Hello,

We sell science kits to schools and parents under our own brand and have them made under contract. For next year we want a wooden robot arm that children of ten and up build themselves and then work by hand with water in syringes. It should show how pressure moves a machine. We expect to sell 20,000 a year. It sits among cheap kits, so cost matters a great deal.

The arm should turn, raise, fold and grip, each worked separately from behind the arm. It has to pick up a 20 g object from the desk 280 mm in front of its turning axis, and lift it until the gripped point is 250 mm above the desk. It should turn through at least 60 degrees. The gripper should open to 120 mm and close until its tips touch.

A child's thumb does the work. No movement may need more than 30 N, or more than 30 mm of thumb travel for its whole range. When the child lets go, the arm must stay where it is with the object in its grip. It stands loose on an ordinary desk indoors and must not tip over with the 20 g at full reach.

The kit is posted in our standard box, 320 x 220 x 50 mm inside. Built and filled with water, the arm should weigh no more than 350 g.

Children put it together with small screwdrivers and a spanner. There is to be no glue, because schools take the kits apart and use them again. It must meet EN 71-1.

How it is made, and who supplies the parts, is up to you.

Regards,
Product manager, science kits

# The design

**What a thumb can give**

The thumb limits everything: 30 N over 30 mm. The hardest load is the shoulder, which carries the arm and 20 g at full reach and again at full height.

The first choice is syringe size. A 5 mL syringe of 12 mm bore makes a light cylinder. Its 26 mm flange passes between arm bars 26.8 mm apart. A 10 mL one would push harder, but its 32.5 mm flange would need a much wider arm. For control, a matching 5 mL syringe would pass on the whole 30 N, yet the elbow needs 46 mm of stroke, and so would the thumb. I take a 10 mL control syringe of 15.9 mm bore. The area ratio is (12/15.9)² = 0.57, so 46 mm costs 26 mm of thumb. The price is force: 30 N gives 17 N at the cylinder, at 30 N / 199 mm² = 1.5 bar. Pulling is weaker still, because vacuum stops it at 0.1 MPa x 113 mm² = 11 N.

**Levers for 17 newtons**

The shoulder stands 132 mm above the desk and 5 mm ahead of the turning axis. The upper arm is 140 mm long, and the finger pivots lie 139 mm beyond the elbow. The tips grip about 80 mm further on. With the elbow at its straightest, 30 degrees folded, the grip is 347 mm from the shoulder. At 10 mm above the desk that reaches √(347² - 122²) + 5 = 330 mm from the axis.

The shoulder cylinder pushes the upper arm 95 mm from its pivot. From -10 to +50 degrees its line tilts by about 40 degrees, so a barrel fixed to the column would jam. In the arm, each barrel therefore lies in a cradle that pivots on an M3 cross screw. The lever is 52 mm at the bottom and only 20.6 mm at the top. I estimate 0.17 N m of load there. With 0.08 N m of deliberate drag that asks 0.25 / 0.0206 = 12 N, and piston friction may add 4 to 7 N. The thumb then pushes about 28 to 33 N, against a limit of 30 N. The desk ends the fall before -10 degrees: even with the elbow at its straightest, the fingertips touch at about -4.

The elbow cylinder pivots on the shoulder screw, which saves a pin, and pushes a tail 41 mm behind the elbow. Extending folds the forearm down, so lifting is a pull. It asks about 0.08 N m on a 27 mm lever, 3 N plus piston friction, against 11 N.

For turning, the cylinder lies in a swivelling cage on the base and works a crank of 38 mm. The piston bottoms 14 degrees before dead centre, so the crank can't lock. The lever there is 17 mm, and an 11 N pull gives 0.19 N m. At full reach the arm presses the front of the 52 mm lower disc on the base with about 8 N: 8 x 0.35 x 26 mm = 0.07 N m. Piston friction takes about as much again, so this end will feel stiff.

In the gripper, a crosshead on the plunger pulls two short links, and these turn the 19 mm finger cranks. When shut, 11 N gives about 0.07 N m a finger, or 0.8 N at the tip. Two wooden faces at 0.35 then hold 0.56 N against the object's 0.2 N. Piston friction may halve that hold.

**Staying put**

A tap in each line would hold a pose, but it adds four parts and four leaks, and the child would have to close it. I use friction. The elbow cradle is 0.8 mm wider than the other two, so it fills the 20.8 mm column and the shoulder screw can clamp a solid stack. A rubber washer under the head, squeezed from 1.5 to 1.2 mm, presses with about 16 N. On four wooden faces this gives 4 x 16 x 0.35 x 3.5 mm = 0.08 N m. Pistons and guides should add 0.09 to 0.14 N m.

The base is 280 x 145 mm. The turning axis is 40 mm behind the front edge, and the controls stand at the rear, where their weight balances the arm. A 1 mm steel plate under the base would steady it, but weighs 319 g and uses up the mass limit.

Against a thumb, friction on the desk holds less than 1 N. So a finger grip, 130 mm wide and 12 mm high, stands on the rack's lid, on two legs that reach down into the base. The fingers hook over it, at most about 60 mm ahead of the thumb, and one hand squeezes plunger and rack together. For a pull, the other hand holds the grip.

**One thickness of sheet, 44 pieces**

All wooden pieces are 3 mm plywood. With 28 shapes at 20,000 kits, laser cutting needs no tools and gives the square slot corners that tabs want. A router would leave round corners to be cleared. The sheet is strong enough for the upper arm: 17 N at the lift pin, with the bar held at both ends, bends the pair with 17 x 95 x 45 / 140 = 520 N mm. Over 2 x 111 mm³ at the pin hole that is 2.3 MPa, and even light plywood bears over 10.

Without glue, fits do the joining. A closed slot is as wide as the sheet and 0.1 mm shorter than its tab, so it grips lengthwise even if the sheet runs thin. Open cross-laps are 2.9 mm wide and grip the sheet's thickness. On 2.85 mm sheet they would be loose, so incoming sheet must be measured. Tabs and lap mouths have 0.5 mm lead-ins for children's hands.

Turntable, cage and fingers turn on countersunk sleeve nuts pressed in from below, so the base lies flat. Their screws tighten on the sleeve's end, not on the wood. The countersink's depth sets 0.2 to 0.3 mm of end play.

The rest is bought: eight syringes, M3 screws, plain and spacer nuts, one press-in insert, all-steel lock nuts that keep a pivot as set, flat-ended tapping screws, silicone caps, and a few nylon washers and spacers. Four lines of 5 x 3 mm soft PVC tube push onto the nozzles. The gripper's line arches over the forearm's tail, and the turning line loops past the edge on the cage's side, so both need free desk beside the base.

**Building it**

Sleeve nuts go into the base first. The rack follows: the control syringes go through its walls, the ends drop in, and one screw holds the lid. The finger grip is pushed down through the lid over that screw, and comes off first when the rack is opened. The column locks into its foot and both discs, four screws hold it, and it drops on its sleeve nut. The brace is pushed down the taper until it wedges. Then come the cage, the three cradles round their syringes, the upper arm, and the finished forearm. A cap goes over the nut of each cross screw and of the palm clamp. The lines are filled, bled and pushed on last. To change a syringe, the child undoes its mount and pulls the tabs apart.

**Against the brief**

- Pick-up at 280 mm: met, 330 mm.
- Lift to 250 mm: met, 132 + 140 sin 50° + 219 sin 20° = 314 mm.
- Turn of 60 degrees: met, 75 degrees.
- Four separate controls behind the arm: met.
- Gripper: met, about 139 mm open, and the tips meet.
- Holding 20 g in the fingers: to be tested.
- Thumb travel: met, 26 mm at most.
- Thumb force: missed. The top of the shoulder's travel needs about 28 to 33 N. The cylinder's pivot must move on the column until the lever there is at least 0.25 / (17 - 7) = 0.025 m, which costs some thumb travel. Its place has to be worked out together with the travel of shoulder and elbow, which the desk cuts short. The force is then to be tested.
- Staying put: to be tested. At the top, 0.17 to 0.22 N m holds 0.17. The low end leaves no margin; the 0.025 m lever would raise it to 0.08 + 4.4 x 0.025 = 0.19 N m.
- Tipping: to be tested. I estimate that it tips forward at about 50 g.
- Standing loose: missed while a thumb pushes or a plunger is pulled. Friction holds only 0.255 x 9.81 x 0.35 = 0.9 N, so the child has to hold the rack by its grip against both. The grip's middle stands 20.5 mm above the plungers, so a squeeze of 30 N also lifts the front with 30 x 0.0205 = 0.6 N m. The weight, about 200 mm ahead of the rear edge, holds down only 0.255 x 9.81 x 0.2 = 0.5 N m. The fingers must press down a little as well, and that is to be tested with children. Before release the grip's middle must come down to less than 0.5 / 30 = 0.0167 m above the plungers. The lid's top is already 14.5 mm above them, so rack and grip must both be made lower. Whether the child may hold the rack at all is a question for the buyer, still unanswered.
- Mass: met, about 255 g filled, and about 305 g in denser plywood.
- Box: met. The base is the largest piece; four layers of sheet and one of syringes make about 31 mm.
- No glue: met.
- Hand tools and rebuilding: to be tested. The sleeve nuts and the insert must press in by hand, and ten tapping screws and two pins hold in wood, which wears each time.
- EN 71-1: to be tested. The cross screws and the palm clamp's screw stand 1.5 to 3.5 mm out of their nuts, so a smooth silicone cap covers each nut and screw end. How firmly the caps stay on is part of the test. The two crank pins stand 0.9 mm out under the fingers without caps, and need them too if the test finds fault there.
- 20,000 a year: laser cutting suits it without tooling, but six countersinks and 14 pilot holes per kit are drilled. The machine time is to be worked out.
- Cost: not costed. Sheet, cutting, bought parts and packing must be priced before release.

The model still has the shoulder cylinder's pivot in its old place and the grip at its old height, and lets shoulder and elbow carry the fingers on below the desk.

design.py (build123d, millimetres) builds the pieces and their assembly, and ends with product, the parts list, where each made piece names the folder of its shop programs. Its other words: bodies: what moves as one, the first standing still; joins: how the copies of a body hold; joints: a tree, each at 0 in the pose drawn; stops: copies that meet at the end of a range; loops: pins that close a linkage; couples: gears, screws, belts and cables; cables: drawn only; order: each copy with the way it comes from, and how far; show: about six seconds of the product at work; yearly: how many are made in a year; spec: the ratings, loads, sizes and flows of such a product; drives: what moves each axis; tools: tool points with their payload. Part 1 of 2:

FILE: design.py
"""Hydraulic robot arm kit: laser-cut plywood, moved by four pairs of water-filled syringes."""
from math import acos, asin, atan2, cos, degrees, hypot, pi, radians, sin, sqrt, tan

from build123d import *


SWING = 11
SHOULDER = 8  # above level
ELBOW = 44  # folded down from the upper arm's line
FINGER = 15.5  # first limb, forward of the line of the pivots
GRIP_TILT = 3.8  # the links rest on their standoffs, and carry the plunger over the clamp screw

# Ends of travel, measured like the pose. The swing ends where a piston bottoms, and the fingertips meet;
# shoulder and elbow can run a little further, until a piston bottoms or wood meets
SWING_ENDS = (-42, 33.5)
SHOULDER_ENDS = (-10, 50)
ELBOW_ENDS = (30, 100)
FINGER_SHUT = 68.6

# Sheet and fits
PLY = 3
TAB_GRIP = 0.1  # a closed slot is as wide as the sheet, and this much shorter than its tab
LAP = PLY - 0.1  # the open slot of a cross-lap grips the sheet
LEAD = 0.5  # lead-in on the corners of every tab and at the mouth of every lap
PLAY = 0.3
END_PLAY = 0.2  # along a pivot
PIVOT_HOLE = 3.3
FORMED_HOLE = 2.5  # an M3 screw forms its thread in it
SMALL_HOLE = 2.4
SMALL_PILOT = 1.6  # drilled
EDGE_R = 1

# Fasteners: DIN 7985 M3 pan head, ISO 4032 nut, DIN 980 lock nut, ST2.2 tapping screw
SCREW_D, SCREW_PITCH, HEAD_D, HEAD_H = 3, 0.5, 6, 2.4
NUT_FLATS, NUT_H = 5.5, 2.4
LOCK_NUT_H = 3.7  # all steel; its pinched crown keeps a pivot as it is set
SMALL_D, SMALL_PITCH, SMALL_HEAD_D, SMALL_HEAD_H = 2.2, 0.8, 4.2, 1.8
INSERT_D, INSERT_HOLE, INSERT_L, INSERT_FLANGE_D, INSERT_FLANGE_T = 4.6, 4.5, 2.8, 6, 0.8  # in the turntable's ear
# Countersunk sleeve nuts are pressed into base and palm from below, so that the base lies flat. Turntable, cage and fingers
# turn on them, and their screws are tightened on the sleeves' ends: the depth of the countersink sets the end play
POST_D, POST_SEAT, POST_HEAD_D, POST_SLOT = 4, 3.9, 7, 0.8
POST_HOLE = POST_D + PLAY
SHORT_POST, MIDDLE_POST, LONG_POST = 6, 7, 9  # fingers and rack, cage, turntable
CAGE_WASHER_D, CAGE_WASHER = 12, 1  # nylon, under the cage
SLEEVE_D = 8  # the rack's screw tightens on a sleeve
SPACER_D, SPACER_BORE, LINK_SPACER = 6, 3.2, 4  # nylon, between crosshead and link, and under the clamp
SWING_STANDOFF, LINK_STANDOFF = 5, 6  # each locks a crank pin and carries what turns on it
WASHER_D, WASHER_BORE = 5, SMALL_D  # a captive washer, as thick as a plunger's rib, parts the two plates on a thumb disc
DRAG_WASHER, DRAG_SQUEEZE = 1.5, 0.3  # rubber, under the head of the shoulder screw; it presses with 16 N
CAP_D, CAP_BORE, CAP_DEPTH, CAP_FLOOR, CAP_R = 8, 6, 7.5, 1, 0.8  # silicone, stretched over a nut and the screw's end

# Syringes, nozzles to ISO 80369-7 (Luer)
NOZZLE_D, NOZZLE_ROOT, NOZZLE_BORE, NOZZLE_L = 4, 4.5, 2, 9
FLANGE_T, CONE_L, DISC_T, RIB_T = 2, 1.5, 1.2, 0.8
LIP_SQUEEZE = 0.1
RAM_BORE, RAM_D, RAM_L = 12, 13.6, 66
RAM_FLANGE_L, RAM_FLANGE_W, RAM_FLANGE_OVAL, RAM_FLANGE_R = 26, 17.4, 34, 2.5  # it passes between the upper arm bars
COLLAR_D, COLLAR_BORE, COLLAR_L = 9.7, 8, 6.5  # Luer lock; the nozzle stands 2.2 out of it
COLLAR_MOST = 10.5  # the widest collar that the cradles take
RAM_PLUNGER_L, RAM_RIBS, RAM_NECK, RAM_DISC, RAM_SEAL_L = 89, 10.6, 7.5, 14, 6.5
CONTROL_BORE, CONTROL_D, CONTROL_L = 15.9, 17.3, 78
CONTROL_FLANGE_L, CONTROL_FLANGE_W = 32.5, 18.5
CONTROL_PLUNGER_L, CONTROL_RIBS, CONTROL_NECK, CONTROL_DISC, CONTROL_SEAL_L = 97, 14.5, 10, 18, 9
NECK_L, NECK_TAPER = 10, 10
RIB_NOTCH, RIB_NOTCH_AT = 1.2, 18  # a V in each rib, behind the piston
BARREL_FLOOR = 1
TICK_W, TICK_DEPTH, SHORT_TICK, LONG_TICK = 0.4, 0.15, 5, 8
TUBE_D = 5
# Control pistons stand this far from home. The elbow's and the shoulder's are set back, to hold water for their whole range
DRAWN_BACK = {"grip": 0.5, "elbow": 23, "shoulder": 15, "swing": 19.4}

# Base; the swing axis is the origin
BASE_W, BASE_L, BASE_FRONT, BASE_R = 145, 280, 40, 8
BASE_REAR = BASE_L - BASE_FRONT
DECK = PLY

# Control rack; y is measured from the base's rear edge
LID_D, RACK_H, RACK_END_D, RACK_END_SPAN = 40, 25, 35, 135
RACK_TAB, RACK_TAB_Y, RACK_WALL_Y = 12.5, -15.5, -29
CONTROL_PITCH, CONTROL_Y, CONTROL_H = 36, -5.5, 13.5
REAR_WALL_Y = CONTROL_Y - (FLANGE_T + PLY) / 2  # this wall backs the flanges
CONTROL_XS = [(k - 1.5) * CONTROL_PITCH for k in range(4)]
RACK_GRIP_W, RACK_GRIP_H, RACK_GRIP_R, RACK_GRIP_LEG = 130, 12, 3, 14  # its legs pass between the barrels

# Turntable and column
LOWER_DISC_D, TURNTABLE_D, CRANK_R, EAR_W = 52, 60, 38, 12
TABLE_T = 2 * PLY
TABLE_TOP = DECK + TABLE_T
COLUMN_FRONT, COLUMN_REAR, COLUMN_TOP_R = 12, -14, 7
COLUMN_H, CRADLE_PIVOT = 123, (-3, 63)
SHOULDER_AT = (COLUMN_FRONT - COLUMN_TOP_R, COLUMN_H)
TOE_FRONT, NOTCH_END = 13, 2  # each side is cross-lapped with the foot, which holds its toe down
TOE_H = TABLE_T - 0.5  # the toes key the lower disc to the turntable
FOOT_W, FOOT_R, FOOT_SCREW_PITCH, FOOT_SCREW_SPAN = 42, 4, 14, 35
FOOT_WINDOW = 7  # round the head of the centre screw
FOOT_MID = (COLUMN_FRONT + COLUMN_REAR) / 2
BRACE_H, BRACE_W, BRACE_RIM = 45, 36, 3

# Cradle of a cylinder; its pivot is the origin
CRADLE_GAP, CRADLE_OFFSET, RAIL_W = 14, 11, 13
CRADLE_FLANGE, CRADLE_HEAD_L, CRADLE_HEAD_W, CRADLE_HEAD_R = 70, 11, 22, 2
LEG_W, LEG_R = 9.5, 3.5
WING_SLOT, FLANGE_SLOT = 16.2, FLANGE_T + PLAY
CRADLE_END_AT, CRADLE_END_H, TAB = 0.5, 15, 8
FORE_GAP = CRADLE_GAP + 2 * (PLY + END_PLAY)  # between forearm bars
COLUMN_GAP = FORE_GAP + 2 * END_PLAY  # between column sides
UPPER_GAP = COLUMN_GAP + 2 * PLY  # between upper arm bars, which bear on the column
ELBOW_CRADLE_GAP = COLUMN_GAP - 2 * PLY  # this cradle fills the column, so that the shoulder screw clamps a solid stack
CRADLE_GAPS = [CRADLE_GAP, ELBOW_CRADLE_GAP, CRADLE_GAP]  # shoulder, elbow, gripper

# Rod end and crosshead; the pin is the origin
BLOCK_W, BLOCK_R = 20, 2.5
DISC_SLOT_L, DISC_SLOT_W, RIB_SLIT = RAM_DISC + PLAY, DISC_T + PLAY, RIB_T + PLAY
NOSE_W, ROD_BODY, ROD_REAR, ROD_SCREW, ROD_DISC = 10, 4.5, 16, 6, 10.5
CROSS_FRONT, CROSS_REAR, CROSS_SCREW, CROSS_DISC, CROSS_PINS = 5, 15, 4.3, 8.5, 9.4

# Swing cage; its pivot is the origin
CAGE_AT = (54, 59)  # so that the piston bottoms 14 degrees before the dead centre
CAGE_L, CAGE_W, CAGE_GAP = 24, 22, 18.5
CAGE_FLANGE, CAGE_WALL_AT, CAGE_SCREW_AT, CAGE_SCREW_SPAN, CAGE_EAR_R = 8.5, -7, -2.7, 20, 4
CAGE_FLOOR = DECK + CAGE_WASHER + PLY
SWING_AXIS_H = TABLE_TOP + SWING_STANDOFF + PLY + RIB_T / 2

# Upper arm and forearm
BAR_W, BAR_END, BAR_R = 15, 6, 6
UPPER_L, LIFT_PIN = 140, 95
TAIL_PIN, GRIP_PIN, FORE_TIP, FORE_TIP_R = 41, 17, 123, 5
CROSS_PIECE_AT, CROSS_PIECE_L, CROSS_PIECE_TAB = -21, 12, 7
LAP_AT = 113  # palm and bars are cross-lapped

# Gripper; lengths are along the forearm from the elbow
PALM_REAR, PALM_REAR_W, PALM_NOTCH, PALM_NOTCH_W, PALM_EAR_R = 102, 59, 127, 29, 9
FINGER_AT, FINGER_SPAN = 139, 55
CLAMP_AT, CLAMP_L, CLAMP_W, CLAMP_BOSS, CLAMP_SEAT = 107, 38, 10.5, 15, 5
CRANK_L, CRANK_ANGLE, LIMB_1, LIMB_2, KNEE_ANGLE, TIP_BEVEL = 19, 135, 46, 59, 70, 42
LIMB_1_W, LIMB_2_W, KNEE_R, KNEE_INNER_R, TIP_R = 14, 13, 11, 8, 2
LINK_L, LINK_W = 9.5, 9  # with all play taken up, the fingertips press together before the piston bottoms
LINK_HOLE, LINK_PLAY = 3.4, 0.4  # room for a link to rock on its crank pin, and under that pin's head

# Countersinks of the sleeve nuts: their depth follows the sheet, and no head stands proud
CENTRE_SINK = max(0, TABLE_TOP + PLAY - LONG_POST)
CAGE_SINK = max(0, CAGE_FLOOR + END_PLAY - MIDDLE_POST)
FINGER_SINK = max(0, 2 * PLY + END_PLAY - SHORT_POST)


def polar(length, angle):
    return Vector(length * cos(radians(angle)), length * sin(radians(angle)))


def corners(sketch, *points):
    """The sketch's corners nearest to the points."""
    return [sketch.vertices().sort_by_distance(Vector(p))[0] for p in points]


def both(distance):
    return (-distance / 2, distance / 2)


def tongue(width, height):
    """A strip whose ends are tabs."""
    with BuildSketch(mode=Mode.PRIVATE) as strip:
        Rectangle(width, height)
        chamfer(strip.vertices(), LEAD)
    return strip.sketch


def lap_slot(depth, angle=0, width=LAP):
    """An open slot that runs from its flared mouth at the origin, along X or at that angle to it."""
    edge = [(0, width / 2 + LEAD), (LEAD, width / 2), (depth, width / 2)]
    with BuildSketch(mode=Mode.PRIVATE) as slot:
        Polygon(*[(x, -y) for x, y in edge], *edge[::-1], align=None, rotation=angle)
    return slot.sketch


# ---------------------------------------------------------------- base and rack
def rack_slots():
    """Slots for the rack's ends, the legs of its grip and the control syringes' flanges."""
    with BuildSketch(mode=Mode.PRIVATE) as slots:
        with Locations((0, RACK_TAB_Y)), GridLocations(RACK_END_SPAN, 0, 2, 1):
            Rectangle(PLY, RACK_TAB - TAB_GRIP)
        with Locations((0, RACK_TAB_Y)), GridLocations(2 * CONTROL_PITCH, 0, 2, 1):
            Rectangle(RACK_GRIP_LEG - TAB_GRIP, PLY)
        with Locations(*[(x, CONTROL_Y) for x in CONTROL_XS]):
            Rectangle(CONTROL_FLANGE_W + PLAY, FLANGE_SLOT)
    return slots.sketch


POSTS = [(0, 0, CENTRE_SINK), (*CAGE_AT, CAGE_SINK), (0, BASE_REAR + RACK_TAB_Y, CAGE_SINK)]  # turntable, cage, rack


def make_base():
    spare = (-CAGE_AT[0], CAGE_AT[1], CAGE_SINK)  # for a cage on the left
    with BuildPart() as base:
        with BuildSketch() as plan:
            with Locations((0, -BASE_FRONT)):
                Rectangle(BASE_W, BASE_L, align=(Align.CENTER, Align.MIN))
            fillet(plan.vertices().group_by(Axis.Y)[0], BASE_R)
            with Locations((0, BASE_REAR)):
                add(rack_slots(), mode=Mode.SUBTRACT)
            with Locations((0, BASE_REAR + REAR_WALL_Y)), GridLocations(2 * CONTROL_PITCH, 0, 2, 1):
                Rectangle(TAB - TAB_GRIP, PLY, mode=Mode.SUBTRACT)
        extrude(amount=PLY)
        for x, y, sink in [*POSTS, spare]:
            with Locations((x, y)), Locations(Rot(180, 0, 0)):
                CounterSinkHole(POST_SEAT / 2, POST_HEAD_D / 2 + sink, counter_sink_angle=90)
    return base.part


def make_rack_lid():
    with BuildPart() as lid:
        with BuildSketch():
            Rectangle(BASE_W, LID_D, align=(Align.CENTER, Align.MAX))
            add(rack_slots(), mode=Mode.SUBTRACT)
            with Locations((0, RACK_TAB_Y)):
                Circle(PIVOT_HOLE / 2, mode=Mode.SUBTRACT)
        extrude(amount=PLY)
    return lid.part


def make_rack_wall():
    with BuildPart() as wall:
        with BuildSketch():
            Rectangle(BASE_W, RACK_H, align=(Align.CENTER, Align.MIN))
            with Locations((0, RACK_H)), GridLocations(RACK_END_SPAN, 0, 2, 1):
                add(lap_slot(RACK_H / 2, -90), mode=Mode.SUBTRACT)
            with Locations(*[(x, CONTROL_H) for x in CONTROL_XS]):
                Circle((CONTROL_D + PLAY) / 2, mode=Mode.SUBTRACT)
        extrude(amount=PLY)
    return wall.part


def make_rack_rear_wall():
    with BuildPart() as wall:
        with BuildSketch():
            Rectangle(RACK_END_SPAN - PLY - 2 * PLAY, RACK_H, align=(Align.CENTER, Align.MIN))
            with GridLocations(2 * CONTROL_PITCH, 0, 2, 1):
                add(tongue(TAB, 2 * PLY))
            with Locations(*[(x, CONTROL_H) for x in CONTROL_XS]):
                Circle((CONTROL_D + PLAY) / 2, mode=Mode.SUBTRACT)
        extrude(amount=PLY)
    return wall.part


def make_rack_grip():
    """Stands on the lid, on legs that reach down through lid and base; a window clears the head of the lid's screw."""
    with BuildPart() as grip:
        with BuildSketch():
            with Locations((0, RACK_H + PLY + RACK_GRIP_H / 2)):
                RectangleRounded(RACK_GRIP_W, RACK_GRIP_H, RACK_GRIP_R)
            with Locations((0, (RACK_H + PLY) / 2)), GridLocations(2 * CONTROL_PITCH, 0, 2, 1):
                add(tongue(RACK_GRIP_LEG, RACK_H + 3 * PLY))
            with Locations((0, RACK_H + PLY)):
                Rectangle(HEAD_D + 4, 2 * (HEAD_H + 1), mode=Mode.SUBTRACT)
        extrude(amount=PLY)
    return grip.part


def make_rack_end():
    with BuildPart() as end:
        with BuildSketch():
            Rectangle(RACK_END_D, RACK_H, align=(Align.MAX, Align.MIN))
            with Locations((RACK_TAB_Y, RACK_H / 2)):
                add(tongue(RACK_TAB, RACK_H + 2 * PLY))
            with Locations((RACK_WALL_Y, 0)):
                add(lap_slot(RACK_H / 2, 90), mode=Mode.SUBTRACT)
        extrude(amount=PLY)
    return end.part


# ---------------------------------------------------------------- turntable and column
FOOT_SCREWS = [(FOOT_MID + x, y) for x in both(FOOT_SCREW_PITCH) for y in both(FOOT_SCREW_SPAN)]


def column_seat():
    """The centre hole, slots for the toes and pilots for the foot's screws, alike in both discs."""
    with BuildSketch(mode=Mode.PRIVATE) as seat:
        Circle(POST_HOLE / 2)
        with Locations(((TOE_FRONT + COLUMN_REAR) / 2, 0)), GridLocations(0, COLUMN_GAP + PLY, 1, 2):
            Rectangle(TOE_FRONT - COLUMN_REAR - TAB_GRIP, PLY)
        with Locations(*FOOT_SCREWS):
            Circle(SMALL_PILOT / 2)
    return seat.sketch


def make_lower_disc():
    with BuildPart() as disc:
        with BuildSketch():
            Circle(LOWER_DISC_D / 2)
            add(column_seat(), mode=Mode.SUBTRACT)
        extrude(amount=PLY)
    return disc.part


def make_turntable():
    with BuildPart() as table:
        with BuildSketch():
            Circle(TURNTABLE_D / 2)
            SlotCenterPoint((0, CRANK_R / 2), (0, CRANK_R), EAR_W)
            add(column_seat(), mode=Mode.SUBTRACT)
            with Locations((0, CRANK_R)):
                Circle(INSERT_HOLE / 2, mode=Mode.SUBTRACT)
        extrude(amount=PLY)
    return table.part


def make_column_foot():
    """Slides into the column sides from the front, and is the shoulder on which their toes stop in the turntable."""
    with BuildPart() as foot:
        with BuildSketch():
            with Locations((FOOT_MID, 0)):
                RectangleRounded(COLUMN_FRONT - COLUMN_REAR, FOOT_W, FOOT_R)
            with Locations((COLUMN_REAR, 0)):
                Rectangle(FOOT_WINDOW / 2 - COLUMN_REAR, FOOT_WINDOW, align=(Align.MIN, Align.CENTER), mode=Mode.SUBTRACT)
                with GridLocations(0, COLUMN_GAP + PLY, 1, 2):
                    add(lap_slot(NOTCH_END - COLUMN_REAR), mode=Mode.SUBTRACT)
            with Locations(*FOOT_SCREWS):
                Circle(SMALL_HOLE / 2, mode=Mode.SUBTRACT)
        extrude(amount=PLY)
    return foot.part


def column_rear(height):
    """The slanted rear edge of a column side at that height."""
    return COLUMN_REAR + (COLUMN_FRONT - 2 * COLUMN_TOP_R - COLUMN_REAR) * (height - PLY) / (COLUMN_H - PLY)


def make_column_side():
    notch_low, notch_top = (PLY - LAP) / 2, (PLY + LAP) / 2
    sole = [(COLUMN_REAR, -TOE_H), (TOE_FRONT, -TOE_H)]
    with BuildPart() as side:
        with BuildSketch() as plan:
            Polygon(*sole, (TOE_FRONT, notch_low), (NOTCH_END, notch_low), (NOTCH_END, notch_top), (COLUMN_FRONT, notch_top),
                    (COLUMN_FRONT, COLUMN_H), (column_rear(COLUMN_H), COLUMN_H), (COLUMN_REAR, PLY), align=None)
            chamfer(corners(plan, *sole, (TOE_FRONT, notch_low), (COLUMN_FRONT, notch_top)), LEAD)
            with Locations(SHOULDER_AT):
                Circle(COLUMN_TOP_R)
                Circle(PIVOT_HOLE / 2, mode=Mode.SUBTRACT)
            with Locations(CRADLE_PIVOT):
                Circle(PIVOT_HOLE / 2, mode=Mode.SUBTRACT)
        extrude(amount=PLY)
    return side.part


def make_column_brace():
    """Goes down the taper of the column until it wedges."""
    rear = column_rear(BRACE_H)
    with BuildPart() as brace:
        with BuildSketch():
            with Locations(((COLUMN_FRONT + rear) / 2, 0)):
                Rectangle(COLUMN_FRONT - rear + 2 * BRACE_RIM, BRACE_W)
                with GridLocations(0, COLUMN_GAP + PLY, 1, 2):
                    Rectangle(COLUMN_FRONT - rear - TAB_GRIP, PLY, mode=Mode.SUBTRACT)
        extrude(amount=PLY)
    return brace.part


# ---------------------------------------------------------------- cylinder mounts
def make_cradle_side():
    rear, rail_low, rail_top = -LEG_W / 2, CRADLE_OFFSET - RAIL_W / 2, CRADLE_OFFSET + RAIL_W / 2
    with BuildPart() as side:
        with BuildSketch() as plan:
            Polygon((rear, rear), (-rear, rear), (-rear, rail_low), (CRADLE_FLANGE, rail_low), (CRADLE_FLANGE, rail_top), (rear, rail_top), align=None)
            fillet(corners(plan, (rear, rear), (-rear, rear)), LEG_R)
            fillet(corners(plan, (rear, rail_top), (-rear, rail_low)), CRADLE_HEAD_R)
            with Locations((CRADLE_FLANGE, CRADLE_OFFSET)):
                RectangleRounded(CRADLE_HEAD_L, CRADLE_HEAD_W, CRADLE_HEAD_R)
                Rectangle(FLANGE_SLOT, WING_SLOT, mode=Mode.SUBTRACT)
            with Locations((CRADLE_END_AT, CRADLE_OFFSET)):
                Rectangle(PLY, TAB - TAB_GRIP, mode=Mode.SUBTRACT)
            Circle(PIVOT_HOLE / 2, mode=Mode.SUBTRACT)
        extrude(amount=PLY)
    return side.part


def end_plate(gap):
    """Ties the sides of a cradle, and takes the barrel's Luer lock collar."""
    with BuildPart() as end:
        with BuildSketch():
            Rectangle(gap, CRADLE_END_H)
            add(tongue(gap + 2 * PLY, TAB))
            Circle((COLLAR_MOST + PLAY) / 2, mode=Mode.SUBTRACT)
        extrude(amount=PLY)
    return end.part


def make_cradle_end():
    return end_plate(CRADLE_GAP)


def make_elbow_cradle_end():
    return end_plate(ELBOW_CRADLE_GAP)


def disc_slot(at, rear):
    """T-slot for a plunger's thumb disc and the rib behind it."""
    with BuildSketch(mode=Mode.PRIVATE) as slot:
        with Locations((-at, 0)):
            Rectangle(DISC_SLOT_W, DISC_SLOT_L)
            Rectangle(rear - at, RIB_SLIT, align=(Align.MAX, Align.CENTER))
    return slot.sketch


def rod_end_plate(screw_hole):
    with BuildPart() as plate:
        with BuildSketch():
            with Locations((-ROD_BODY / 2, 0)):
                RectangleRounded(NOSE_W + ROD_BODY, NOSE_W, BLOCK_R)
            with Locations((-(ROD_BODY + ROD_REAR) / 2, 0)):
                RectangleRounded(ROD_REAR - ROD_BODY, BLOCK_W, BLOCK_R)
            add(disc_slot(ROD_DISC, ROD_REAR), mode=Mode.SUBTRACT)
            Circle(PIVOT_HOLE / 2, mode=Mode.SUBTRACT)
            with Locations((-ROD_SCREW, 0)):
                Circle(screw_hole / 2, mode=Mode.SUBTRACT)
        extrude(amount=PLY)
    return plate.part


def make_rod_end_bottom():
    return rod_end_plate(SMALL_PILOT)


def make_rod_end_top():
    return rod_end_plate(SMALL_HOLE)


def crosshead_plate(screw_hole):
    with BuildPart() as plate:
        with BuildSketch():
            with Locations(((CROSS_FRONT - CROSS_REAR) / 2, 0)):
                RectangleRounded(CROSS_FRONT + CROSS_REAR, BLOCK_W, BLOCK_R)
            add(disc_slot(CROSS_DISC, CROSS_REAR), mode=Mode.SUBTRACT)
            with GridLocations(0, CROSS_PINS, 1, 2):
                Circle(FORMED_HOLE / 2, mode=Mode.SUBTRACT)
            with Locations((-CROSS_SCREW, 0)):
                Circle(screw_hole / 2, mode=Mode.SUBTRACT)
        extrude(amount=PLY)
    return plate.part


def make_crosshead_bottom():
    return crosshead_plate(SMALL_HOLE)  # its tapping screw comes from below


def make_crosshead_top():
    return crosshead_plate(SMALL_PILOT)


CAGE_SCREWS = [(CAGE_SCREW_AT, y) for y in both(CAGE_SCREW_SPAN)]


def cage_plate(screw_hole, from_axis, pivot):
    """Its slot seats on the oval of the barrel's flange, so the screws tighten between flange and wall."""
    seat = round(RAM_FLANGE_W * sqrt(1 - (2 * from_axis / RAM_FLANGE_OVAL) ** 2), 1)
    with BuildPart() as plate:
        with BuildSketch():
            Rectangle(CAGE_L, CAGE_W)
            with Locations(*CAGE_SCREWS):
                Circle(CAGE_EAR_R)
                Circle(screw_hole / 2, mode=Mode.SUBTRACT)
            with Locations((CAGE_FLANGE, 0)):
                Rectangle(FLANGE_SLOT, seat, mode=Mode.SUBTRACT)
            with Locations((CAGE_WALL_AT, 0)):
                Rectangle(PLY, TAB - TAB_GRIP, mode=Mode.SUBTRACT)
            if pivot:
                Circle(POST_HOLE / 2, mode=Mode.SUBTRACT)
        extrude(amount=PLY)
    return plate.part


def make_cage_bottom():
    return cage_plate(SMALL_PILOT, SWING_AXIS_H - CAGE_FLOOR, pivot=True)


def make_cage_top():
    return cage_plate(SMALL_HOLE, CAGE_FLOOR + CAGE_GAP - SWING_AXIS_H, pivot=False)


def make_cage_wall():
    with BuildPart() as wall:
        with BuildSketch():
            with Locations((0, CAGE_GAP / 2)):
                Rectangle(CAGE_W, CAGE_GAP)
                add(tongue(TAB, CAGE_GAP + 2 * PLY))
            with Locations((0, SWING_AXIS_H - CAGE_FLOOR)):
                Circle((RAM_D + PLAY) / 2, mode=Mode.SUBTRACT)
        extrude(amount=PLY)
    return wall.part


# ---------------------------------------------------------------- arm
def make_upper_arm_bar():
    with BuildPart() as bar:
        with BuildSketch():
            with Locations((UPPER_L / 2, 0)):
                RectangleRounded(UPPER_L + 2 * BAR_END, BAR_W, BAR_R)
            with Locations((0, 0), (LIFT_PIN, 0), (UPPER_L, 0)):
                Circle(PIVOT_HOLE / 2, mode=Mode.SUBTRACT)
        extrude(amount=PLY)
    return bar.part


def make_forearm_bar():
    tail = -TAIL_PIN - BAR_END
    with BuildPart() as bar:
        with BuildSketch() as plan:
            with Locations((tail, 0)):
                Rectangle(FORE_TIP - tail, BAR_W, align=(Align.MIN, Align.CENTER))
            fillet(plan.vertices().group_by(Axis.X)[0], BAR_R)
            fillet(corners(plan, (FORE_TIP, BAR_W / 2)), FORE_TIP_R)
            fillet(corners(plan, (FORE_TIP, -BAR_W / 2)), EDGE_R)
            with Locations((FORE_TIP, -PLY / 2)):
                add(lap_slot(FORE_TIP - LAP_AT, 180), mode=Mode.SUBTRACT)
            with Locations((CLAMP_AT, BAR_W / 2)):
                add(lap_slot(BAR_W / 2 - CLAMP_SEAT, -90, CLAMP_W + PLAY), mode=Mode.SUBTRACT)
            with Locations((CROSS_PIECE_AT, 0)):
                Rectangle(CROSS_PIECE_TAB - TAB_GRIP, PLY, mode=Mode.SUBTRACT)
            with Locations((-TAIL_PIN, 0), (0, 0), (GRIP_PIN, 0)):
                Circle(PIVOT_HOLE / 2, mode=Mode.SUBTRACT)
        extrude(amount=PLY)
    return bar.part


def make_cross_piece():
    with BuildPart() as piece:
        with BuildSketch():
            Rectangle(CROSS_PIECE_L, FORE_GAP)
            add(tongue(CROSS_PIECE_TAB, FORE_GAP + 2 * PLY))
        extrude(amount=PLY)
    return piece.part


# ---------------------------------------------------------------- gripper
def make_palm():
    """The middle of the rear edge is the origin."""
    ear = Vector(FINGER_AT - PALM_REAR, FINGER_SPAN / 2)

    def tangent(point, side):
        """Where a line from the point touches the ear."""
        way = Vector(point) - ear
        return ear + polar(PALM_EAR_R, degrees(atan2(way.Y, way.X) + side * acos(PALM_EAR_R / way.length)))

    rear, notch = (0, PALM_REAR_W / 2), (PALM_NOTCH - PALM_REAR, PALM_NOTCH_W / 2)
    outer, inner = tangent(rear, -1), tangent(notch, 1)
    with BuildPart() as palm:
        with BuildSketch() as plan:
            with BuildLine():
                Polyline(inner, notch, (notch[0], 0), (0, 0), rear, outer)
                ThreePointArc(outer, ear + polar(PALM_EAR_R, 0), inner)
            make_face()
            fillet(corners(plan, rear), EDGE_R)
            with Locations((0, (FORE_GAP + PLY) / 2)):
                add(lap_slot(LAP_AT - PALM_REAR), mode=Mode.SUBTRACT)
            mirror(about=Plane.XZ)
            with Locations((CLAMP_AT - PALM_REAR, 0)):
                Circle(PIVOT_HOLE / 2, mode=Mode.SUBTRACT)
        extrude(amount=PLY)
        with Locations(*[(ear.X, y) for y in both(FINGER_SPAN)]), Locations(Rot(180, 0, 0)):
            CounterSinkHole(POST_SEAT / 2, POST_HEAD_D / 2 + FINGER_SINK, counter_sink_angle=90)
    return palm.part


def make_palm_clamp():
    with BuildPart() as clamp:
        with BuildSketch():
            Rectangle(CLAMP_W, CLAMP_L)
            Circle(CLAMP_BOSS / 2)
            Circle(PIVOT_HOLE / 2, mode=Mode.SUBTRACT)
        extrude(amount=PLY)
    return clamp.part


def make_finger():
    """The pivot is the origin and the first limb lies along X."""
    half_1, half_2 = LIMB_1_W / 2, LIMB_2_W / 2
    knee, pin = Vector(LIMB_1, 0), polar(CRANK_L, CRANK_ANGLE)

    def bend(at, angle, side):
        """Where the first limb's edge meets that of the limb which leaves it at this angle."""
        return at + Vector(side * (half_1 / tan(radians(angle)) - half_2 / sin(radians(angle))), side * half_1)

    def tip(side):
        return knee + polar(LIMB_2 - side * half_2 * tan(radians(TIP_BEVEL)), KNEE_ANGLE) + polar(side * half_2, KNEE_ANGLE + 90)

    heel, crotch = bend(Vector(), CRANK_ANGLE - 180, -1), bend(Vector(), CRANK_ANGLE - 180, 1)
    outer, inner = bend(knee, KNEE_ANGLE, -1), bend(knee, KNEE_ANGLE, 1)
    back, front = pin + polar(half_2, CRANK_ANGLE + 90), pin + polar(half_2, CRANK_ANGLE - 90)
    with BuildPart() as finger:
        with BuildSketch() as plan:
            with BuildLine():
                Polyline(back, heel, outer, tip(-1), tip(1), inner, crotch, front)
                ThreePointArc(front, pin + polar(half_2, CRANK_ANGLE), back)
            make_face()
            fillet(corners(plan, outer), KNEE_R)
            fillet(corners(plan, inner, heel, crotch), KNEE_INNER_R)
            fillet(corners(plan, tip(-1)), TIP_R)
            Circle(POST_HOLE / 2, mode=Mode.SUBTRACT)
            with Locations(pin):
                Circle(PIVOT_HOLE / 2, mode=Mode.SUBTRACT)
        extrude(amount=PLY)
    return finger.part


def make_finger_link():
    with BuildPart() as link:
        with BuildSketch():
            SlotCenterPoint((LINK_L / 2, 0), (LINK_L, 0), LINK_W)
            with Locations((0, 0), (LINK_L, 0)):
                Circle(LINK_HOLE / 2, mode=Mode.SUBTRACT)
        extrude(amount=PLY)
    return link.part


# ---------------------------------------------------------------- bought: syringes
def barrel_section(bore, outside, length):
    """Half section of a barrel: open at z = 0, nozzle down."""
    root, tip = -length - CONE_L, -length - CONE_L - NOZZLE_L
    return [(bore / 2, 0), (bore / 2, BARREL_FLOOR - length), (NOZZLE_BORE / 2, root + BARREL_FLOOR), (NOZZLE_BORE / 2, tip), (NOZZLE_D / 2, tip),
            (NOZZLE_ROOT / 2, root), (outside / 2, -length), (outside / 2, 0)]


def scale_ticks(bore, outside, length, millilitres, per_millilitre, side):
    """The ticks of a barrel's scale, a long one at each millilitre."""
    pitch = 1000 / per_millilitre / (pi * bore ** 2 / 4)
    with BuildPart(mode=Mode.PRIVATE) as ticks:
        for k in range(millilitres * per_millilitre + 1):
            with BuildSketch(Plane.XY.offset(BARREL_FLOOR - length + k * pitch)):
                with Locations((0, side * outside / 2)):
                    Rectangle(SHORT_TICK if k % per_millilitre else LONG_TICK, outside / 2)
                Circle(outside / 2 - TICK_DEPTH, mode=Mode.SUBTRACT)
            extrude(amount=TICK_W)
    return ticks.part


def make_cylinder_barrel():
    with BuildPart() as barrel:
        with BuildSketch() as flange:
            Ellipse(RAM_FLANGE_OVAL / 2, RAM_FLANGE_W / 2)
            Rectangle(RAM_FLANGE_L, RAM_FLANGE_L, mode=Mode.INTERSECT)
            fillet([v for v in flange.vertices() if abs(v.Y) > 1], RAM_FLANGE_R)
            Circle(RAM_BORE / 2, mode=Mode.SUBTRACT)
        extrude(amount=-FLANGE_T)
        with BuildSketch(Plane.XZ):
            Polygon(*barrel_section(RAM_BORE, RAM_D, RAM_L), align=None)
        revolve(axis=Axis.Z)
        with BuildSketch(Plane.XY.offset(-RAM_L - 0.3)):  # Luer lock collar
            Circle(COLLAR_D / 2)
            Circle(COLLAR_BORE / 2, mode=Mode.SUBTRACT)
        extrude(amount=-CONE_L - COLLAR_L)
        add(scale_ticks(RAM_BORE, RAM_D, RAM_L, millilitres=5, per_millilitre=5, side=1), mode=Mode.SUBTRACT)
    return barrel.part


def make_control_barrel():
    with BuildPart() as barrel:
        with BuildSketch():
            Circle(CONTROL_FLANGE_L / 2)
            Rectangle(CONTROL_FLANGE_L + 1, CONTROL_FLANGE_W, mode=Mode.INTERSECT)
            Circle(CONTROL_BORE / 2, mode=Mode.SUBTRACT)
        extrude(amount=-FLANGE_T)
        with BuildSketch(Plane.XZ):
            Polygon(*barrel_section(CONTROL_BORE, CONTROL_D, CONTROL_L), align=None)
        revolve(axis=Axis.Z)
        add(scale_ticks(CONTROL_BORE, CONTROL_D, CONTROL_L, millilitres=10, per_millilitre=2, side=-1), mode=Mode.SUBTRACT)
    return barrel.part


def plunger(length, ribs, neck, disc, bore, seal):
    """The middle of the thumb disc is the origin; the piston's front lip lies at -length."""
    head, notch = seal - length, RIB_NOTCH_AT - length
    edge = [(neck / 2, 0), (neck / 2, -NECK_L), (ribs / 2, -NECK_L - NECK_TAPER),
            (ribs / 2, notch + RIB_NOTCH / 2), (ribs / 2 - RIB_NOTCH, notch), (ribs / 2, notch - RIB_NOTCH / 2), (ribs / 2, head)]
    with BuildPart() as rod:
        Cylinder(disc / 2, DISC_T)
        for plane in (Plane.XZ, Plane.YZ):
            with BuildSketch(plane):
                Polygon(*edge[::-1], *[(-x, z) for x, z in edge], align=None)
            extrude(amount=RIB_T / 2, both=True)
        with Locations((0, 0, head)):
            Cylinder(bore / 2 - 0.2, DISC_T, align=(Align.CENTER, Align.CENTER, Align.MIN))
            Cylinder(bore / 4, seal - 2, align=(Align.CENTER, Align.CENTER, Align.MAX))
    return rod.part


def piston(bore, length):
    """Two-lipped rubber piston; its front lip is at z = 0."""
    lip, waist, lip_l = bore / 2 + LIP_SQUEEZE, bore / 2 - 0.4, 1.5
    with BuildPart() as seal:
        with BuildSketch(Plane.XZ):
            Polygon((0, 2), (0, -CONE_L), (lip, 0), (lip, lip_l), (waist, lip_l + 0.5), (waist, length - lip_l - 0.5), (lip, length - lip_l),
                    (lip, length), (bore / 4, length), (bore / 4, 2), align=None)
        revolve(axis=Axis.Z)
    return seal.part


def make_cylinder_plunger():
    return plunger(RAM_PLUNGER_L, RAM_RIBS, RAM_NECK, RAM_DISC, RAM_BORE, RAM_SEAL_L)


def make_control_plunger():
    return plunger(CONTROL_PLUNGER_L, CONTROL_RIBS, CONTROL_NECK, CONTROL_DISC, CONTROL_BORE, CONTROL_SEAL_L)


def make_cylinder_piston():
    return piston(RAM_BORE, RAM_SEAL_L)


def make_control_piston():
    return piston(CONTROL_BORE, CONTROL_SEAL_L)


# ---------------------------------------------------------------- bought: fasteners
def pan_screw(d, length, head_d, head_h, point):
    with BuildPart() as screw:
        with BuildSketch(Plane.XZ):
            with BuildLine():
                Polyline((0, head_h), (0, -length), (d / 2 - point[0], -length), (d / 2, point[1] - length), (d / 2, 0), (head_d / 2, 0), (head_d / 2, 0.4 * head_h))
                RadiusArc((head_d / 2, 0.4 * head_h), (head_d / 4, head_h), -head_d / 3)
                Line((head_d / 4, head_h), (0, head_h))
            make_face()
        revolve(axis=Axis.Z)
        for plane in (Plane.XZ, Plane.YZ):  # cross recess
            with BuildSketch(plane):
                Polygon((-0.55 * d, head_h), (-0.15 * d, 0.25 * head_h), (0.15 * d, 0.25 * head_h), (0.55 * d, head_h), align=None)
            extrude(amount=d / 8, both=True, mode=Mode.SUBTRACT)
    return screw.part


def make_screw(length):
    return pan_screw(SCREW_D, length, HEAD_D, HEAD_H, point=(0.3, 0.3))


def make_tapping_screw(length):
    return pan_screw(SMALL_D, length, SMALL_HEAD_D, SMALL_HEAD_H, point=(0.3, 0.3))


def make_nut(height=NUT_H):
    flat, out = NUT_FLATS / 2 - 0.1, NUT_FLATS / 2 + 0.7
    with BuildPart() as nut:
        with BuildSketch():
            RegularPolygon(NUT_FLATS / 2, 6, major_radius=False)
        extrude(amount=height)
        with BuildSketch(Plane.XZ):
            Polygon((SCREW_D / 2, 0), (flat, 0), (out, 0.45), (out, height - 0.45), (flat, height), (SCREW_D / 2, height), align=None)
        revolve(axis=Axis.Z, mode=Mode.INTERSECT)
    return nut.part


def make_lock_nut():
    crown = NUT_FLATS / 2 - 0.2
    with BuildPart() as nut:
        add(make_nut())
        with BuildSketch(Plane.XZ):
            Polygon((SCREW_D / 2, NUT_H), (crown, NUT_H), (crown - 0.7, LOCK_NUT_H), (SCREW_D / 2, LOCK_NUT_H), align=None)
        revolve(axis=Axis.Z)
    return nut.part


def ring(outside, bore, height):
    with BuildPart() as part:
        with BuildSketch():
            Circle(outside / 2)
            Circle(bore / 2, mode=Mode.SUBTRACT)
        extrude(amount=height)
    return part.part


def make_washer():
    return ring(WASHER_D, WASHER_BORE, RIB_T)


def make_cage_washer():
    return ring(CAGE_WASHER_D, POST_HOLE, CAGE_WASHER)


def make_drag_washer():
    return ring(HEAD_D, SCREW_D, DRAG_WASHER)


def make_end_cap():
    """Its mouth is at z = 0."""
    with BuildPart() as cap:
        Cylinder(CAP_D / 2, CAP_DEPTH + CAP_FLOOR, align=(Align.CENTER, Align.CENTER, Align.MIN))
        fillet(cap.edges().group_by(Axis.Z)[-1], CAP_R)
        Cylinder(CAP_BORE / 2, CAP_DEPTH, align=(Align.CENTER, Align.CENTER, Align.MIN), mode=Mode.SUBTRACT)
    return cap.part


def make_spacer(length):
    return ring(SPACER_D, SPACER_BORE, length)


def make_sleeve():
    return ring(SLEEVE_D, POST_HOLE, RACK_H)


def make_insert():
    with BuildPart() as insert:
        Cylinder(INSERT_FLANGE_D / 2, INSERT_FLANGE_T, align=(Align.CENTER, Align.CENTER, Align.MIN))
        Cylinder(INSERT_D / 2, INSERT_FLANGE_T + INSERT_L, align=(Align.CENTER, Align.CENTER, Align.MIN))
        Hole(SCREW_D / 2)
    return insert.part


def make_post(length):
    """Countersunk sleeve nut, tapped through; the face of its slotted head is the origin."""
    bore, shank, head, lead = SCREW_D / 2, POST_D / 2, POST_HEAD_D / 2, 0.2
    with BuildPart() as post:
        with BuildSketch(Plane.XZ):
            Polygon((bore, 0), (head, 0), (shank, head - shank), (shank, length - lead), (shank - lead, length), (bore, length), align=None)
        revolve(axis=Axis.Z)
        Box(POST_HEAD_D, POST_SLOT, POST_SLOT, align=(Align.CENTER, Align.CENTER, Align.MIN), mode=Mode.SUBTRACT)
    return post.part


# ---------------------------------------------------------------- where things stand
# Side frames have X forward, Y up and Z along the pins, away from the swing cylinder. Flat frames have X forward and Z up.
UPRIGHT, FLAT, OVER = Rot(90, 0, 0), Rot(-90, 0, 0), Rot(180, 0, 0)
ALONG_X = Rot(0, 90, 0)
RACK = Pos(0, BASE_REAR, DECK)
TURRET = Pos(0, 0, TABLE_TOP) * Rot(0, 0, SWING - 90)
COLUMN = TURRET * UPRIGHT
UPPER = COLUMN * Pos(SHOULDER_AT) * Rot(0, 0, SHOULDER)
FORE = UPPER * Pos(UPPER_L, 0) * Rot(0, 0, -ELBOW)
PALM = FORE * FLAT


def spot(frame, x=0, y=0, z=0):
    return (frame * Pos(x, y, z)).position


def way(frame, x=0, y=0, z=0):
    return spot(frame, x, y, z) - frame.position


def aimed(pivot, pin, offset=CRADLE_OFFSET):
    """The frame of a cradle or cage whose cylinder points at the pin, and how far along it the pin lies."""
    to = (pivot.inverse() * Pos(pin)).position
    span = hypot(to.X, to.Y)
    return pivot * Rot(0, 0, degrees(atan2(to.Y, to.X) - asin(offset / span))), sqrt(span ** 2 - offset ** 2)


CAGE, SWING_REACH = aimed(Pos(*CAGE_AT, CAGE_FLOOR), spot(TURRET, 0, CRANK_R), offset=0)
SHOULDER_CRADLE, SHOULDER_REACH = aimed(COLUMN * Pos(CRADLE_PIVOT), spot(UPPER, LIFT_PIN))
ELBOW_CRADLE, ELBOW_REACH = aimed(UPPER, spot(FORE, -TAIL_PIN))
GRIP_CRADLE = FORE * Pos(GRIP_PIN, 0) * Rot(0, 0, GRIP_TILT)
CRADLES = [SHOULDER_CRADLE, ELBOW_CRADLE, GRIP_CRADLE]
END_PLATE = Pos(CRADLE_END_AT - PLY / 2, CRADLE_OFFSET) * ALONG_X

# Fingers: the right one lies face down
FINGERS = [PALM * Pos(FINGER_AT, FINGER_SPAN / 2, PLY) * Rot(0, 0, 90 - FINGER) * OVER,
           PALM * Pos(FINGER_AT, -FINGER_SPAN / 2) * Rot(0, 0, FINGER - 90)]
CRANK = polar(CRANK_L, FINGER + CRANK_ANGLE)
PIN_ALONG, PIN_OUT = FINGER_AT + CRANK.Y, FINGER_SPAN / 2 + CRANK.X
LINK_ANGLE = degrees(asin((PIN_OUT - CROSS_PINS / 2) / LINK_L))
BLOCK_H = PLY + RIB_T / 2  # from a plunger's axis to the face of its rod end or crosshead
LINK_DROP = BLOCK_H + LINK_SPACER + PLY / 2  # from that axis to the middle of the links
GRIP_REACH = (PIN_ALONG - GRIP_PIN + (CRADLE_OFFSET - LINK_DROP) * sin(radians(GRIP_TILT))) / cos(radians(GRIP_TILT)) - LINK_L * cos(radians(LINK_ANGLE))
CROSSHEAD = GRIP_CRADLE * Pos(GRIP_REACH, CRADLE_OFFSET) * FLAT
LINKS = [CROSSHEAD * Pos(0, side * CROSS_PINS / 2, -LINK_DROP) * Rot(0, 0, side * LINK_ANGLE) for side in (1, -1)]
LINK_PINS = [Location(spot(link, LINK_L), PALM.orientation) for link in LINKS]

# Cylinders, in the order swing, shoulder, elbow, gripper
SWING_LINE = CAGE * Pos(0, 0, SWING_AXIS_H - CAGE_FLOOR)
ROD_ENDS = [SWING_LINE * Pos(SWING_REACH, 0), SHOULDER_CRADLE * Pos(SHOULDER_REACH, CRADLE_OFFSET), ELBOW_CRADLE * Pos(ELBOW_REACH, CRADLE_OFFSET)]
BARRELS = [SWING_LINE * Pos(CAGE_FLANGE + FLANGE_T / 2, 0) * ALONG_X, *[c * Pos(CRADLE_FLANGE + FLANGE_T / 2, CRADLE_OFFSET) * ALONG_X for c in CRADLES]]
PLUNGERS = [*[end * Pos(-ROD_DISC, 0) * ALONG_X for end in ROD_ENDS], CROSSHEAD * Pos(-CROSS_DISC, 0) * ALONG_X]
LINES = ["swing", "shoulder", "elbow", "grip"]
CONTROL_BARRELS = [RACK * Pos(x, CONTROL_Y + FLANGE_T / 2, CONTROL_H) * Rot(0, 0, 90) * ALONG_X for x in CONTROL_XS[::-1]]
CONTROL_PLUNGERS = [b * Pos(0, 0, CONTROL_PLUNGER_L - CONTROL_L + BARREL_FLOOR + DRAWN_BACK[line]) for b, line in zip(CONTROL_BARRELS, LINES)]


def pair(frame, gap):
    """Places for two plates with this gap between them."""
    return [frame * Pos(0, 0, -gap / 2 - PLY), frame * Pos(0, 0, gap / 2)]


def through(frame, gap, head_side, under_head=0):
    """Places for the screw and the nut of a pin through two plates; head_side 1 is the far side."""
    turned = frame if head_side > 0 else frame * OVER
    return turned * Pos(0, 0, gap / 2 + PLY + under_head), turned * Pos(0, 0, -gap / 2 - PLY) * OVER


ARM_PINS = [through(UPPER, UPPER_GAP, 1, DRAG_WASHER - DRAG_SQUEEZE), through(UPPER * Pos(LIFT_PIN, 0), UPPER_GAP, 1), through(FORE, UPPER_GAP, -1)]
SHORT_PINS = [through(COLUMN * Pos(CRADLE_PIVOT), COLUMN_GAP, 1), through(FORE * Pos(-TAIL_PIN, 0), FORE_GAP, 1), through(FORE * Pos(GRIP_PIN, 0), FORE_GAP, -1)]
CENTRE_POST, CAGE_POST, RACK_POST = [Pos(*post) for post in POSTS]
FINGER_POSTS = [PALM * Pos(FINGER_AT, y, FINGER_SINK - PLY) for y in both(FINGER_SPAN)[::-1]]
CLAMP_PIN = PALM * Pos(CLAMP_AT, 0, CLAMP_SEAT + PLY)
CAPPED_NUTS = [*[place for _, place in [*ARM_PINS, *SHORT_PINS]], PALM * Pos(CLAMP_AT, 0, -PLY) * OVER]
EAR, SWING_PIN = TURRET * Pos(0, CRANK_R), ROD_ENDS[0] * Pos(0, 0, BLOCK_H + END_PLAY)  # a standoff locks this pin in the ear's insert
# Each crank pin is clamped to its finger between a standoff and a nut
CRANK_SEATS = [PALM * Pos(PIN_ALONG, side * PIN_OUT, PLY) for side in (1, -1)]
CRANK_PINS = [pin * Pos(0, 0, PLY / 2 + LINK_PLAY) for pin in LINK_PINS]
BLOCK_SCREWS = [*[end * Pos(-ROD_SCREW, 0) for end in ROD_ENDS], CROSSHEAD * OVER * Pos(-CROSS_SCREW, 0)]

if __name__ == "__main__":
    rack_end, column_side, upper_arm_bar, forearm_bar = make_rack_end(), make_column_side(), make_upper_arm_bar(), make_forearm_bar()
    cradle_side, cradle_end, rod_end_bottom, rod_end_top = make_cradle_side(), make_cradle_end(), make_rod_end_bottom(), make_rod_end_top()
    finger, finger_link, short_post = make_finger(), make_finger_link(), make_post(SHORT_POST)
    cylinder_barrel, cylinder_plunger, cylinder_piston = make_cylinder_barrel(), make_cylinder_plunger(), make_cylinder_piston()
    control_barrel, control_plunger, control_piston = make_control_barrel(), make_control_plunger(), make_control_piston()
    screw = {length: make_screw(length) for length in (5, 14, 16, 30, 32, 40)}

    tapping = {length: make_tapping_screw(length) for length in (7, 8, 25)}
    nut, lock_nut, washer, end_cap = make_nut(), make_lock_nut(), make_washer(), make_end_cap()
    link_spacer, link_standoff = make_spacer(LINK_SPACER), make_nut(LINK_STANDOFF)

    assembly = Compound(children=[
        Pos(0, 0, 0) * make_base(),  # Base-1
        CENTRE_POST * make_post(LONG_POST),  # Long post-1
        CAGE_POST * make_post(MIDDLE_POST),  # Middle post-1
        *[place * short_post for place in (RACK_POST, *FINGER_POSTS)],  # Short post
        RACK * Pos(0, RACK_WALL_Y + PLY / 2) * UPRIGHT * make_rack_wall(),  # Rack wall-1
        RACK * Pos(0, REAR_WALL_Y + PLY / 2) * UPRIGHT * make_rack_rear_wall(),  # Rack rear wall-1
        *[RACK * Pos(x - PLY / 2, 0) * Rot(0, 0, 90) * UPRIGHT * rack_end for x in both(RACK_END_SPAN)],  # Rack end
        RACK * Pos(0, 0, RACK_H) * make_rack_lid(),  # Rack lid-1
        RACK * Pos(0, RACK_TAB_Y + PLY / 2) * UPRIGHT * make_rack_grip(),  # Rack grip-1
        RACK * Pos(0, RACK_TAB_Y) * make_sleeve(),  # Sleeve-1
        TURRET * Pos(0, 0, -TABLE_T) * make_lower_disc(),  # Lower disc-1
        TURRET * Pos(0, 0, -PLY) * make_turntable(),  # Turntable-1
        TURRET * make_column_foot(),  # Column foot-1
        *[place * column_side for place in pair(COLUMN, COLUMN_GAP)],  # Column side
        TURRET * Pos(0, 0, BRACE_H) * make_column_brace(),  # Column brace-1
        CAGE * Pos(0, 0, -PLY) * make_cage_bottom(),  # Cage bottom-1
        CAGE * Pos(CAGE_WALL_AT - PLY / 2, 0) * Rot(0, 0, 90) * UPRIGHT * make_cage_wall(),  # Cage wall-1
        CAGE * Pos(0, 0, CAGE_GAP) * make_cage_top(),  # Cage top-1
        *[place * upper_arm_bar for place in pair(UPPER, UPPER_GAP)],  # Upper arm bar
        *[place * forearm_bar for place in pair(FORE, FORE_GAP)],  # Forearm bar
        PALM * Pos(CROSS_PIECE_AT, 0, -PLY / 2) * make_cross_piece(),  # Cross piece-1
        PALM * Pos(PALM_REAR, 0, -PLY) * make_palm(),  # Palm-1
        PALM * Pos(CLAMP_AT, 0, CLAMP_SEAT) * make_palm_clamp(),  # Palm clamp-1
        *[place * finger for place in FINGERS],  # Finger
        *[place * Pos(0, 0, -PLY / 2) * finger_link for place in LINKS],  # Finger link
        *[place * Pos(0, 0, PLY / 2) * link_spacer for place in LINKS],  # Link spacer
        PALM * Pos(CLAMP_AT, 0) * make_spacer(CLAMP_SEAT),  # Clamp spacer-1
        *[place * cradle_side for cradle, gap in zip(CRADLES, CRADLE_GAPS) for place in pair(cradle, gap)],  # Cradle side
        *[cradle * END_PLATE * cradle_end for cradle in (SHOULDER_CRADLE, GRIP_CRADLE)],  # Cradle end
        ELBOW_CRADLE * END_PLATE * make_elbow_cradle_end(),  # Elbow cradle end-1
        *[end * Pos(0, 0, -BLOCK_H) * rod_end_bottom for end in ROD_ENDS],  # Rod end bottom
        *[end * Pos(0, 0, RIB_T / 2) * rod_end_top for end in ROD_ENDS],  # Rod end top
        CROSSHEAD * Pos(0, 0, -BLOCK_H) * make_crosshead_bottom(),  # Crosshead bottom-1
        CROSSHEAD * Pos(0, 0, RIB_T / 2) * make_crosshead_top(),  # Crosshead top-1
        *[place * cylinder_barrel for place in BARRELS],  # Cylinder barrel
        *[place * cylinder_plunger for place in PLUNGERS],  # Cylinder plunger
        *[place * Pos(0, 0, -RAM_PLUNGER_L) * cylinder_piston for place in PLUNGERS],  # Cylinder piston
        *[place * control_barrel for place in CONTROL_BARRELS],  # Control barrel
        *[place * control_plunger for place in CONTROL_PLUNGERS],  # Control plunger
        *[place * Pos(0, 0, -CONTROL_PLUNGER_L) * control_piston for place in CONTROL_PLUNGERS],  # Control piston
        *[head * screw[40] for head, _ in ARM_PINS],  # Screw M3x40
        *[head * screw[32] for head, _ in SHORT_PINS],  # Screw M3x32
        RACK * Pos(0, RACK_TAB_Y, RACK_H + PLY) * screw[30],  # Screw M3x30-1
        *[head * screw[16] for head in [CLAMP_PIN, *CRANK_PINS, SWING_PIN]],  # Screw M3x16
        CENTRE_POST * Pos(0, 0, LONG_POST) * screw[5],  # Screw M3x5-1
        CAGE_POST * Pos(0, 0, MIDDLE_POST) * screw[5],  # Screw M3x5-2
        *[post * Pos(0, 0, SHORT_POST) * screw[5] for post in FINGER_POSTS],  # Screw M3x5
        EAR * Pos(0, 0, -PLY - INSERT_FLANGE_T) * make_insert(),  # Insert-1
        *[link * OVER * Pos(0, 0, PLY / 2 + END_PLAY) * screw[14] for link in LINKS],  # Crosshead pin
        PALM * Pos(CLAMP_AT, 0, -PLY) * OVER * nut,  # Nut-1
        *[seat * Pos(0, 0, -PLY) * OVER * nut for seat in CRANK_SEATS],  # Nut
        EAR * make_nut(SWING_STANDOFF),  # Swing standoff-1
        *[seat * link_standoff for seat in CRANK_SEATS],  # Link standoff
        *[place * lock_nut for _, place in [*ARM_PINS, *SHORT_PINS]],  # Lock nut
        *[TURRET * Pos(x, y, PLY) * tapping[8] for x, y in FOOT_SCREWS],  # Foot screw
        *[place * Pos(0, 0, BLOCK_H) * tapping[7] for place in BLOCK_SCREWS],  # Tapping screw
        *[CAGE * Pos(x, y, CAGE_GAP + PLY) * tapping[25] for x, y in CAGE_SCREWS],  # Cage screw
        *[place * Pos(0, 0, -RIB_T / 2) * washer for place in BLOCK_SCREWS],  # Washer
        Pos(*CAGE_AT, DECK) * make_cage_washer(),  # Cage washer-1
        UPPER * Pos(0, 0, UPPER_GAP / 2 + PLY) * make_drag_washer(),  # Drag washer-1
        *[place * end_cap for place in CAPPED_NUTS],  # End cap
    ])

# ---------------------------------------------------------------- product
MADE = ["Base", "Rack wall", "Rack rear wall", "Rack end", "Rack lid", "Rack grip", "Lower disc", "Turntable", "Column foot", "Column side", "Column brace",
        "Cage bottom", "Cage wall", "Cage top", "Upper arm bar", "Forearm bar", "Cross piece", "Palm", "Palm clamp", "Finger", "Finger link",
        "Cradle side", "Cradle end", "Elbow cradle end", "Rod end bottom", "Rod end top", "Crosshead bottom", "Crosshead top"]
CYLINDER, CONTROL = "5 mL Luer lock syringe, bore 12, flange 26, collar 10.5 at most, used as a water cylinder", "10 mL Luer slip syringe, bore 15.9"
AREA_RATIO = (RAM_BORE / CONTROL_BORE) ** 2  # travel of the control plunger for each mm of its cylinder
PIN_AXIS, UP = way(COLUMN, z=1), Vector(0, 0, 1)
BASE_POSTS = ["Long post-1", "Middle post-1", "Short post-1"]
END_PLATES = ["Cradle end-1", "Elbow cradle end-1", "Cradle end-2"]


def copies(name, *numbers):
    return [f"{name}-{n}" for n in numbers]


def steel(name, grams, d, pitch, reach):
    """A fastener whose thread runs from its bearing face to z = reach: down a screw, or up a nut."""
    return {"bought": name, "material": "steel", "finish": "zinc steel", "grams": grams,
            "threads": [{"male": reach < 0, "d": d, "pitch": pitch, "from": [0, 0, 0], "to": [0, 0, reach]}]}


def machine_screw(length, grams, into_wood=False):
    return steel(f"DIN 7985 pan head screw M3x{length}, cross recess", grams, SCREW_D, -SCREW_PITCH if into_wood else SCREW_PITCH, -length)


def tapping_screw(length, grams):
    return steel(f"flat-ended pan head tapping screw 2.2x{length}, cross recess", grams, SMALL_D, -SMALL_PITCH, -length)


def post_nut(length, grams):
    return steel(f"countersunk sleeve nut M3x{length}, knurled neck, sleeve 4, slotted head 7", grams, SCREW_D, SCREW_PITCH, length)


def standoff(length, grams):
    return steel(f"hexagon spacer nut M3 x {length}, tapped through, 5.5 across flats", grams, SCREW_D, SCREW_PITCH, length)


def nylon(name, grams):
    return {"bought": f"{name}, nylon", "material": "PA6", "finish": "natural white nylon", "grams": grams}


def hinge(name, on, moves, at, axis, **more):
    return {"name": name, "type": "hinge", "on": on, "moves": moves, "at": at, "axis": axis, **more}


def slide(name, on, moves, barrel, rod, barrel_l, plunger_l, seal_l):
    """A plunger's travel: from the barrel's floor until its piston nears the mouth."""
    depth = plunger_l - (rod.position - barrel.position).length
    return {"name": name, "type": "slide", "on": on, "moves": moves, "at": barrel.position, "axis": way(barrel, z=1),
            "range": [depth - barrel_l + BARREL_FLOOR, depth - seal_l - 4]}


def put(names, towards, travel=40):
    return {"put": [names] if isinstance(names, str) else names, "from": towards, "travel": travel}


def syringe(kind, n):
    return [f"{kind} {part}-{n}" for part in ("barrel", "plunger", "piston")]


def block(k):
    """The two plates on cylinder k's thumb disc, the one under the screw's head first, then screw and washer."""
    plates = [f"Rod end top-{k + 1}", f"Rod end bottom-{k + 1}"] if k < len(ROD_ENDS) else ["Crosshead bottom-1", "Crosshead top-1"]
    return [*plates, f"Tapping screw-{k + 1}", f"Washer-{k + 1}"]


def screwed_plate(k):
    """The washer is pushed on the screw, and keeps it in its plate."""
    plate, _, screw_copy, washer_copy = block(k)
    across = way(BLOCK_SCREWS[k], z=1)
    return {"group": f"{LINES[k]} plate", "steps": [{"put": [plate]}, put(screw_copy, across), put(washer_copy, -across)]}


def block_steps(k):
    across = way(BLOCK_SCREWS[k], z=1)
    return [put(block(k)[1], -across), put(f"@{LINES[k]} plate", across)]


def link_steps(n):
    """A link with its two pins, the standoff and the spacer on them."""
    return [{"put": [f"Finger link-{n}"]}, put(f"Screw M3x16-{n + 1}", PALM_UP), put(f"Link standoff-{n}", -PALM_UP),
            put(f"Crosshead pin-{n}", -HEAD_UP), put(f"Link spacer-{n}", HEAD_UP)]


def cradle_steps(k):
    return [{"put": syringe("Cylinder", k + 2)}, put(END_PLATES[k], way(CRADLES[k], -1)),
            put(f"Cradle side-{2 * k + 1}", -PIN_AXIS), put(f"Cradle side-{2 * k + 2}", PIN_AXIS)]


def cradle_body(k):
    return [*copies("Cradle side", 2 * k + 1, 2 * k + 2), END_PLATES[k], f"Cylinder barrel-{k + 2}"]


def rod_body(k):
    return [f"Cylinder plunger-{k + 1}", f"Cylinder piston-{k + 1}", *block(k)]


def pinned(screw_copy, nut_copy, head_side):
    return [put(screw_copy, head_side, 50), put(nut_copy, -head_side, 20)]


def water_line(k, cylinder_body, *between):
    """The tube from control syringe k to its cylinder, and the column of water in it, from piston to piston."""
    start, end = CONTROL_BARRELS[k], BARRELS[k]
    tube = [["base", spot(start, z=-CONTROL_L - CONE_L - 2), way(start, z=-1)], *between, [cylinder_body, spot(end, z=-RAM_L - CONE_L - 2), way(end, z=1)]]
    water = [[f"{LINES[k]} control", spot(CONTROL_PLUNGERS[k], z=-CONTROL_PLUNGER_L - CONE_L), way(start, z=-1)], *tube,
             [f"{LINES[k]} rod", spot(PLUNGERS[k], z=-RAM_PLUNGER_L - CONE_L), way(end, z=1)]]
    return [{"d": TUBE_D, "finish": "clear", "through": tube}, {"d": NOZZLE_BORE - 0.2, "finish": "clear", "through": water}]


PALM_UP, HEAD_UP = way(PALM, z=1), way(CROSSHEAD, z=1)
LYING = DECK + TUBE_D / 2 + 0.5

product = {
    "name": "Plywood hydraulic robot arm kit",
    "yearly": 20000,
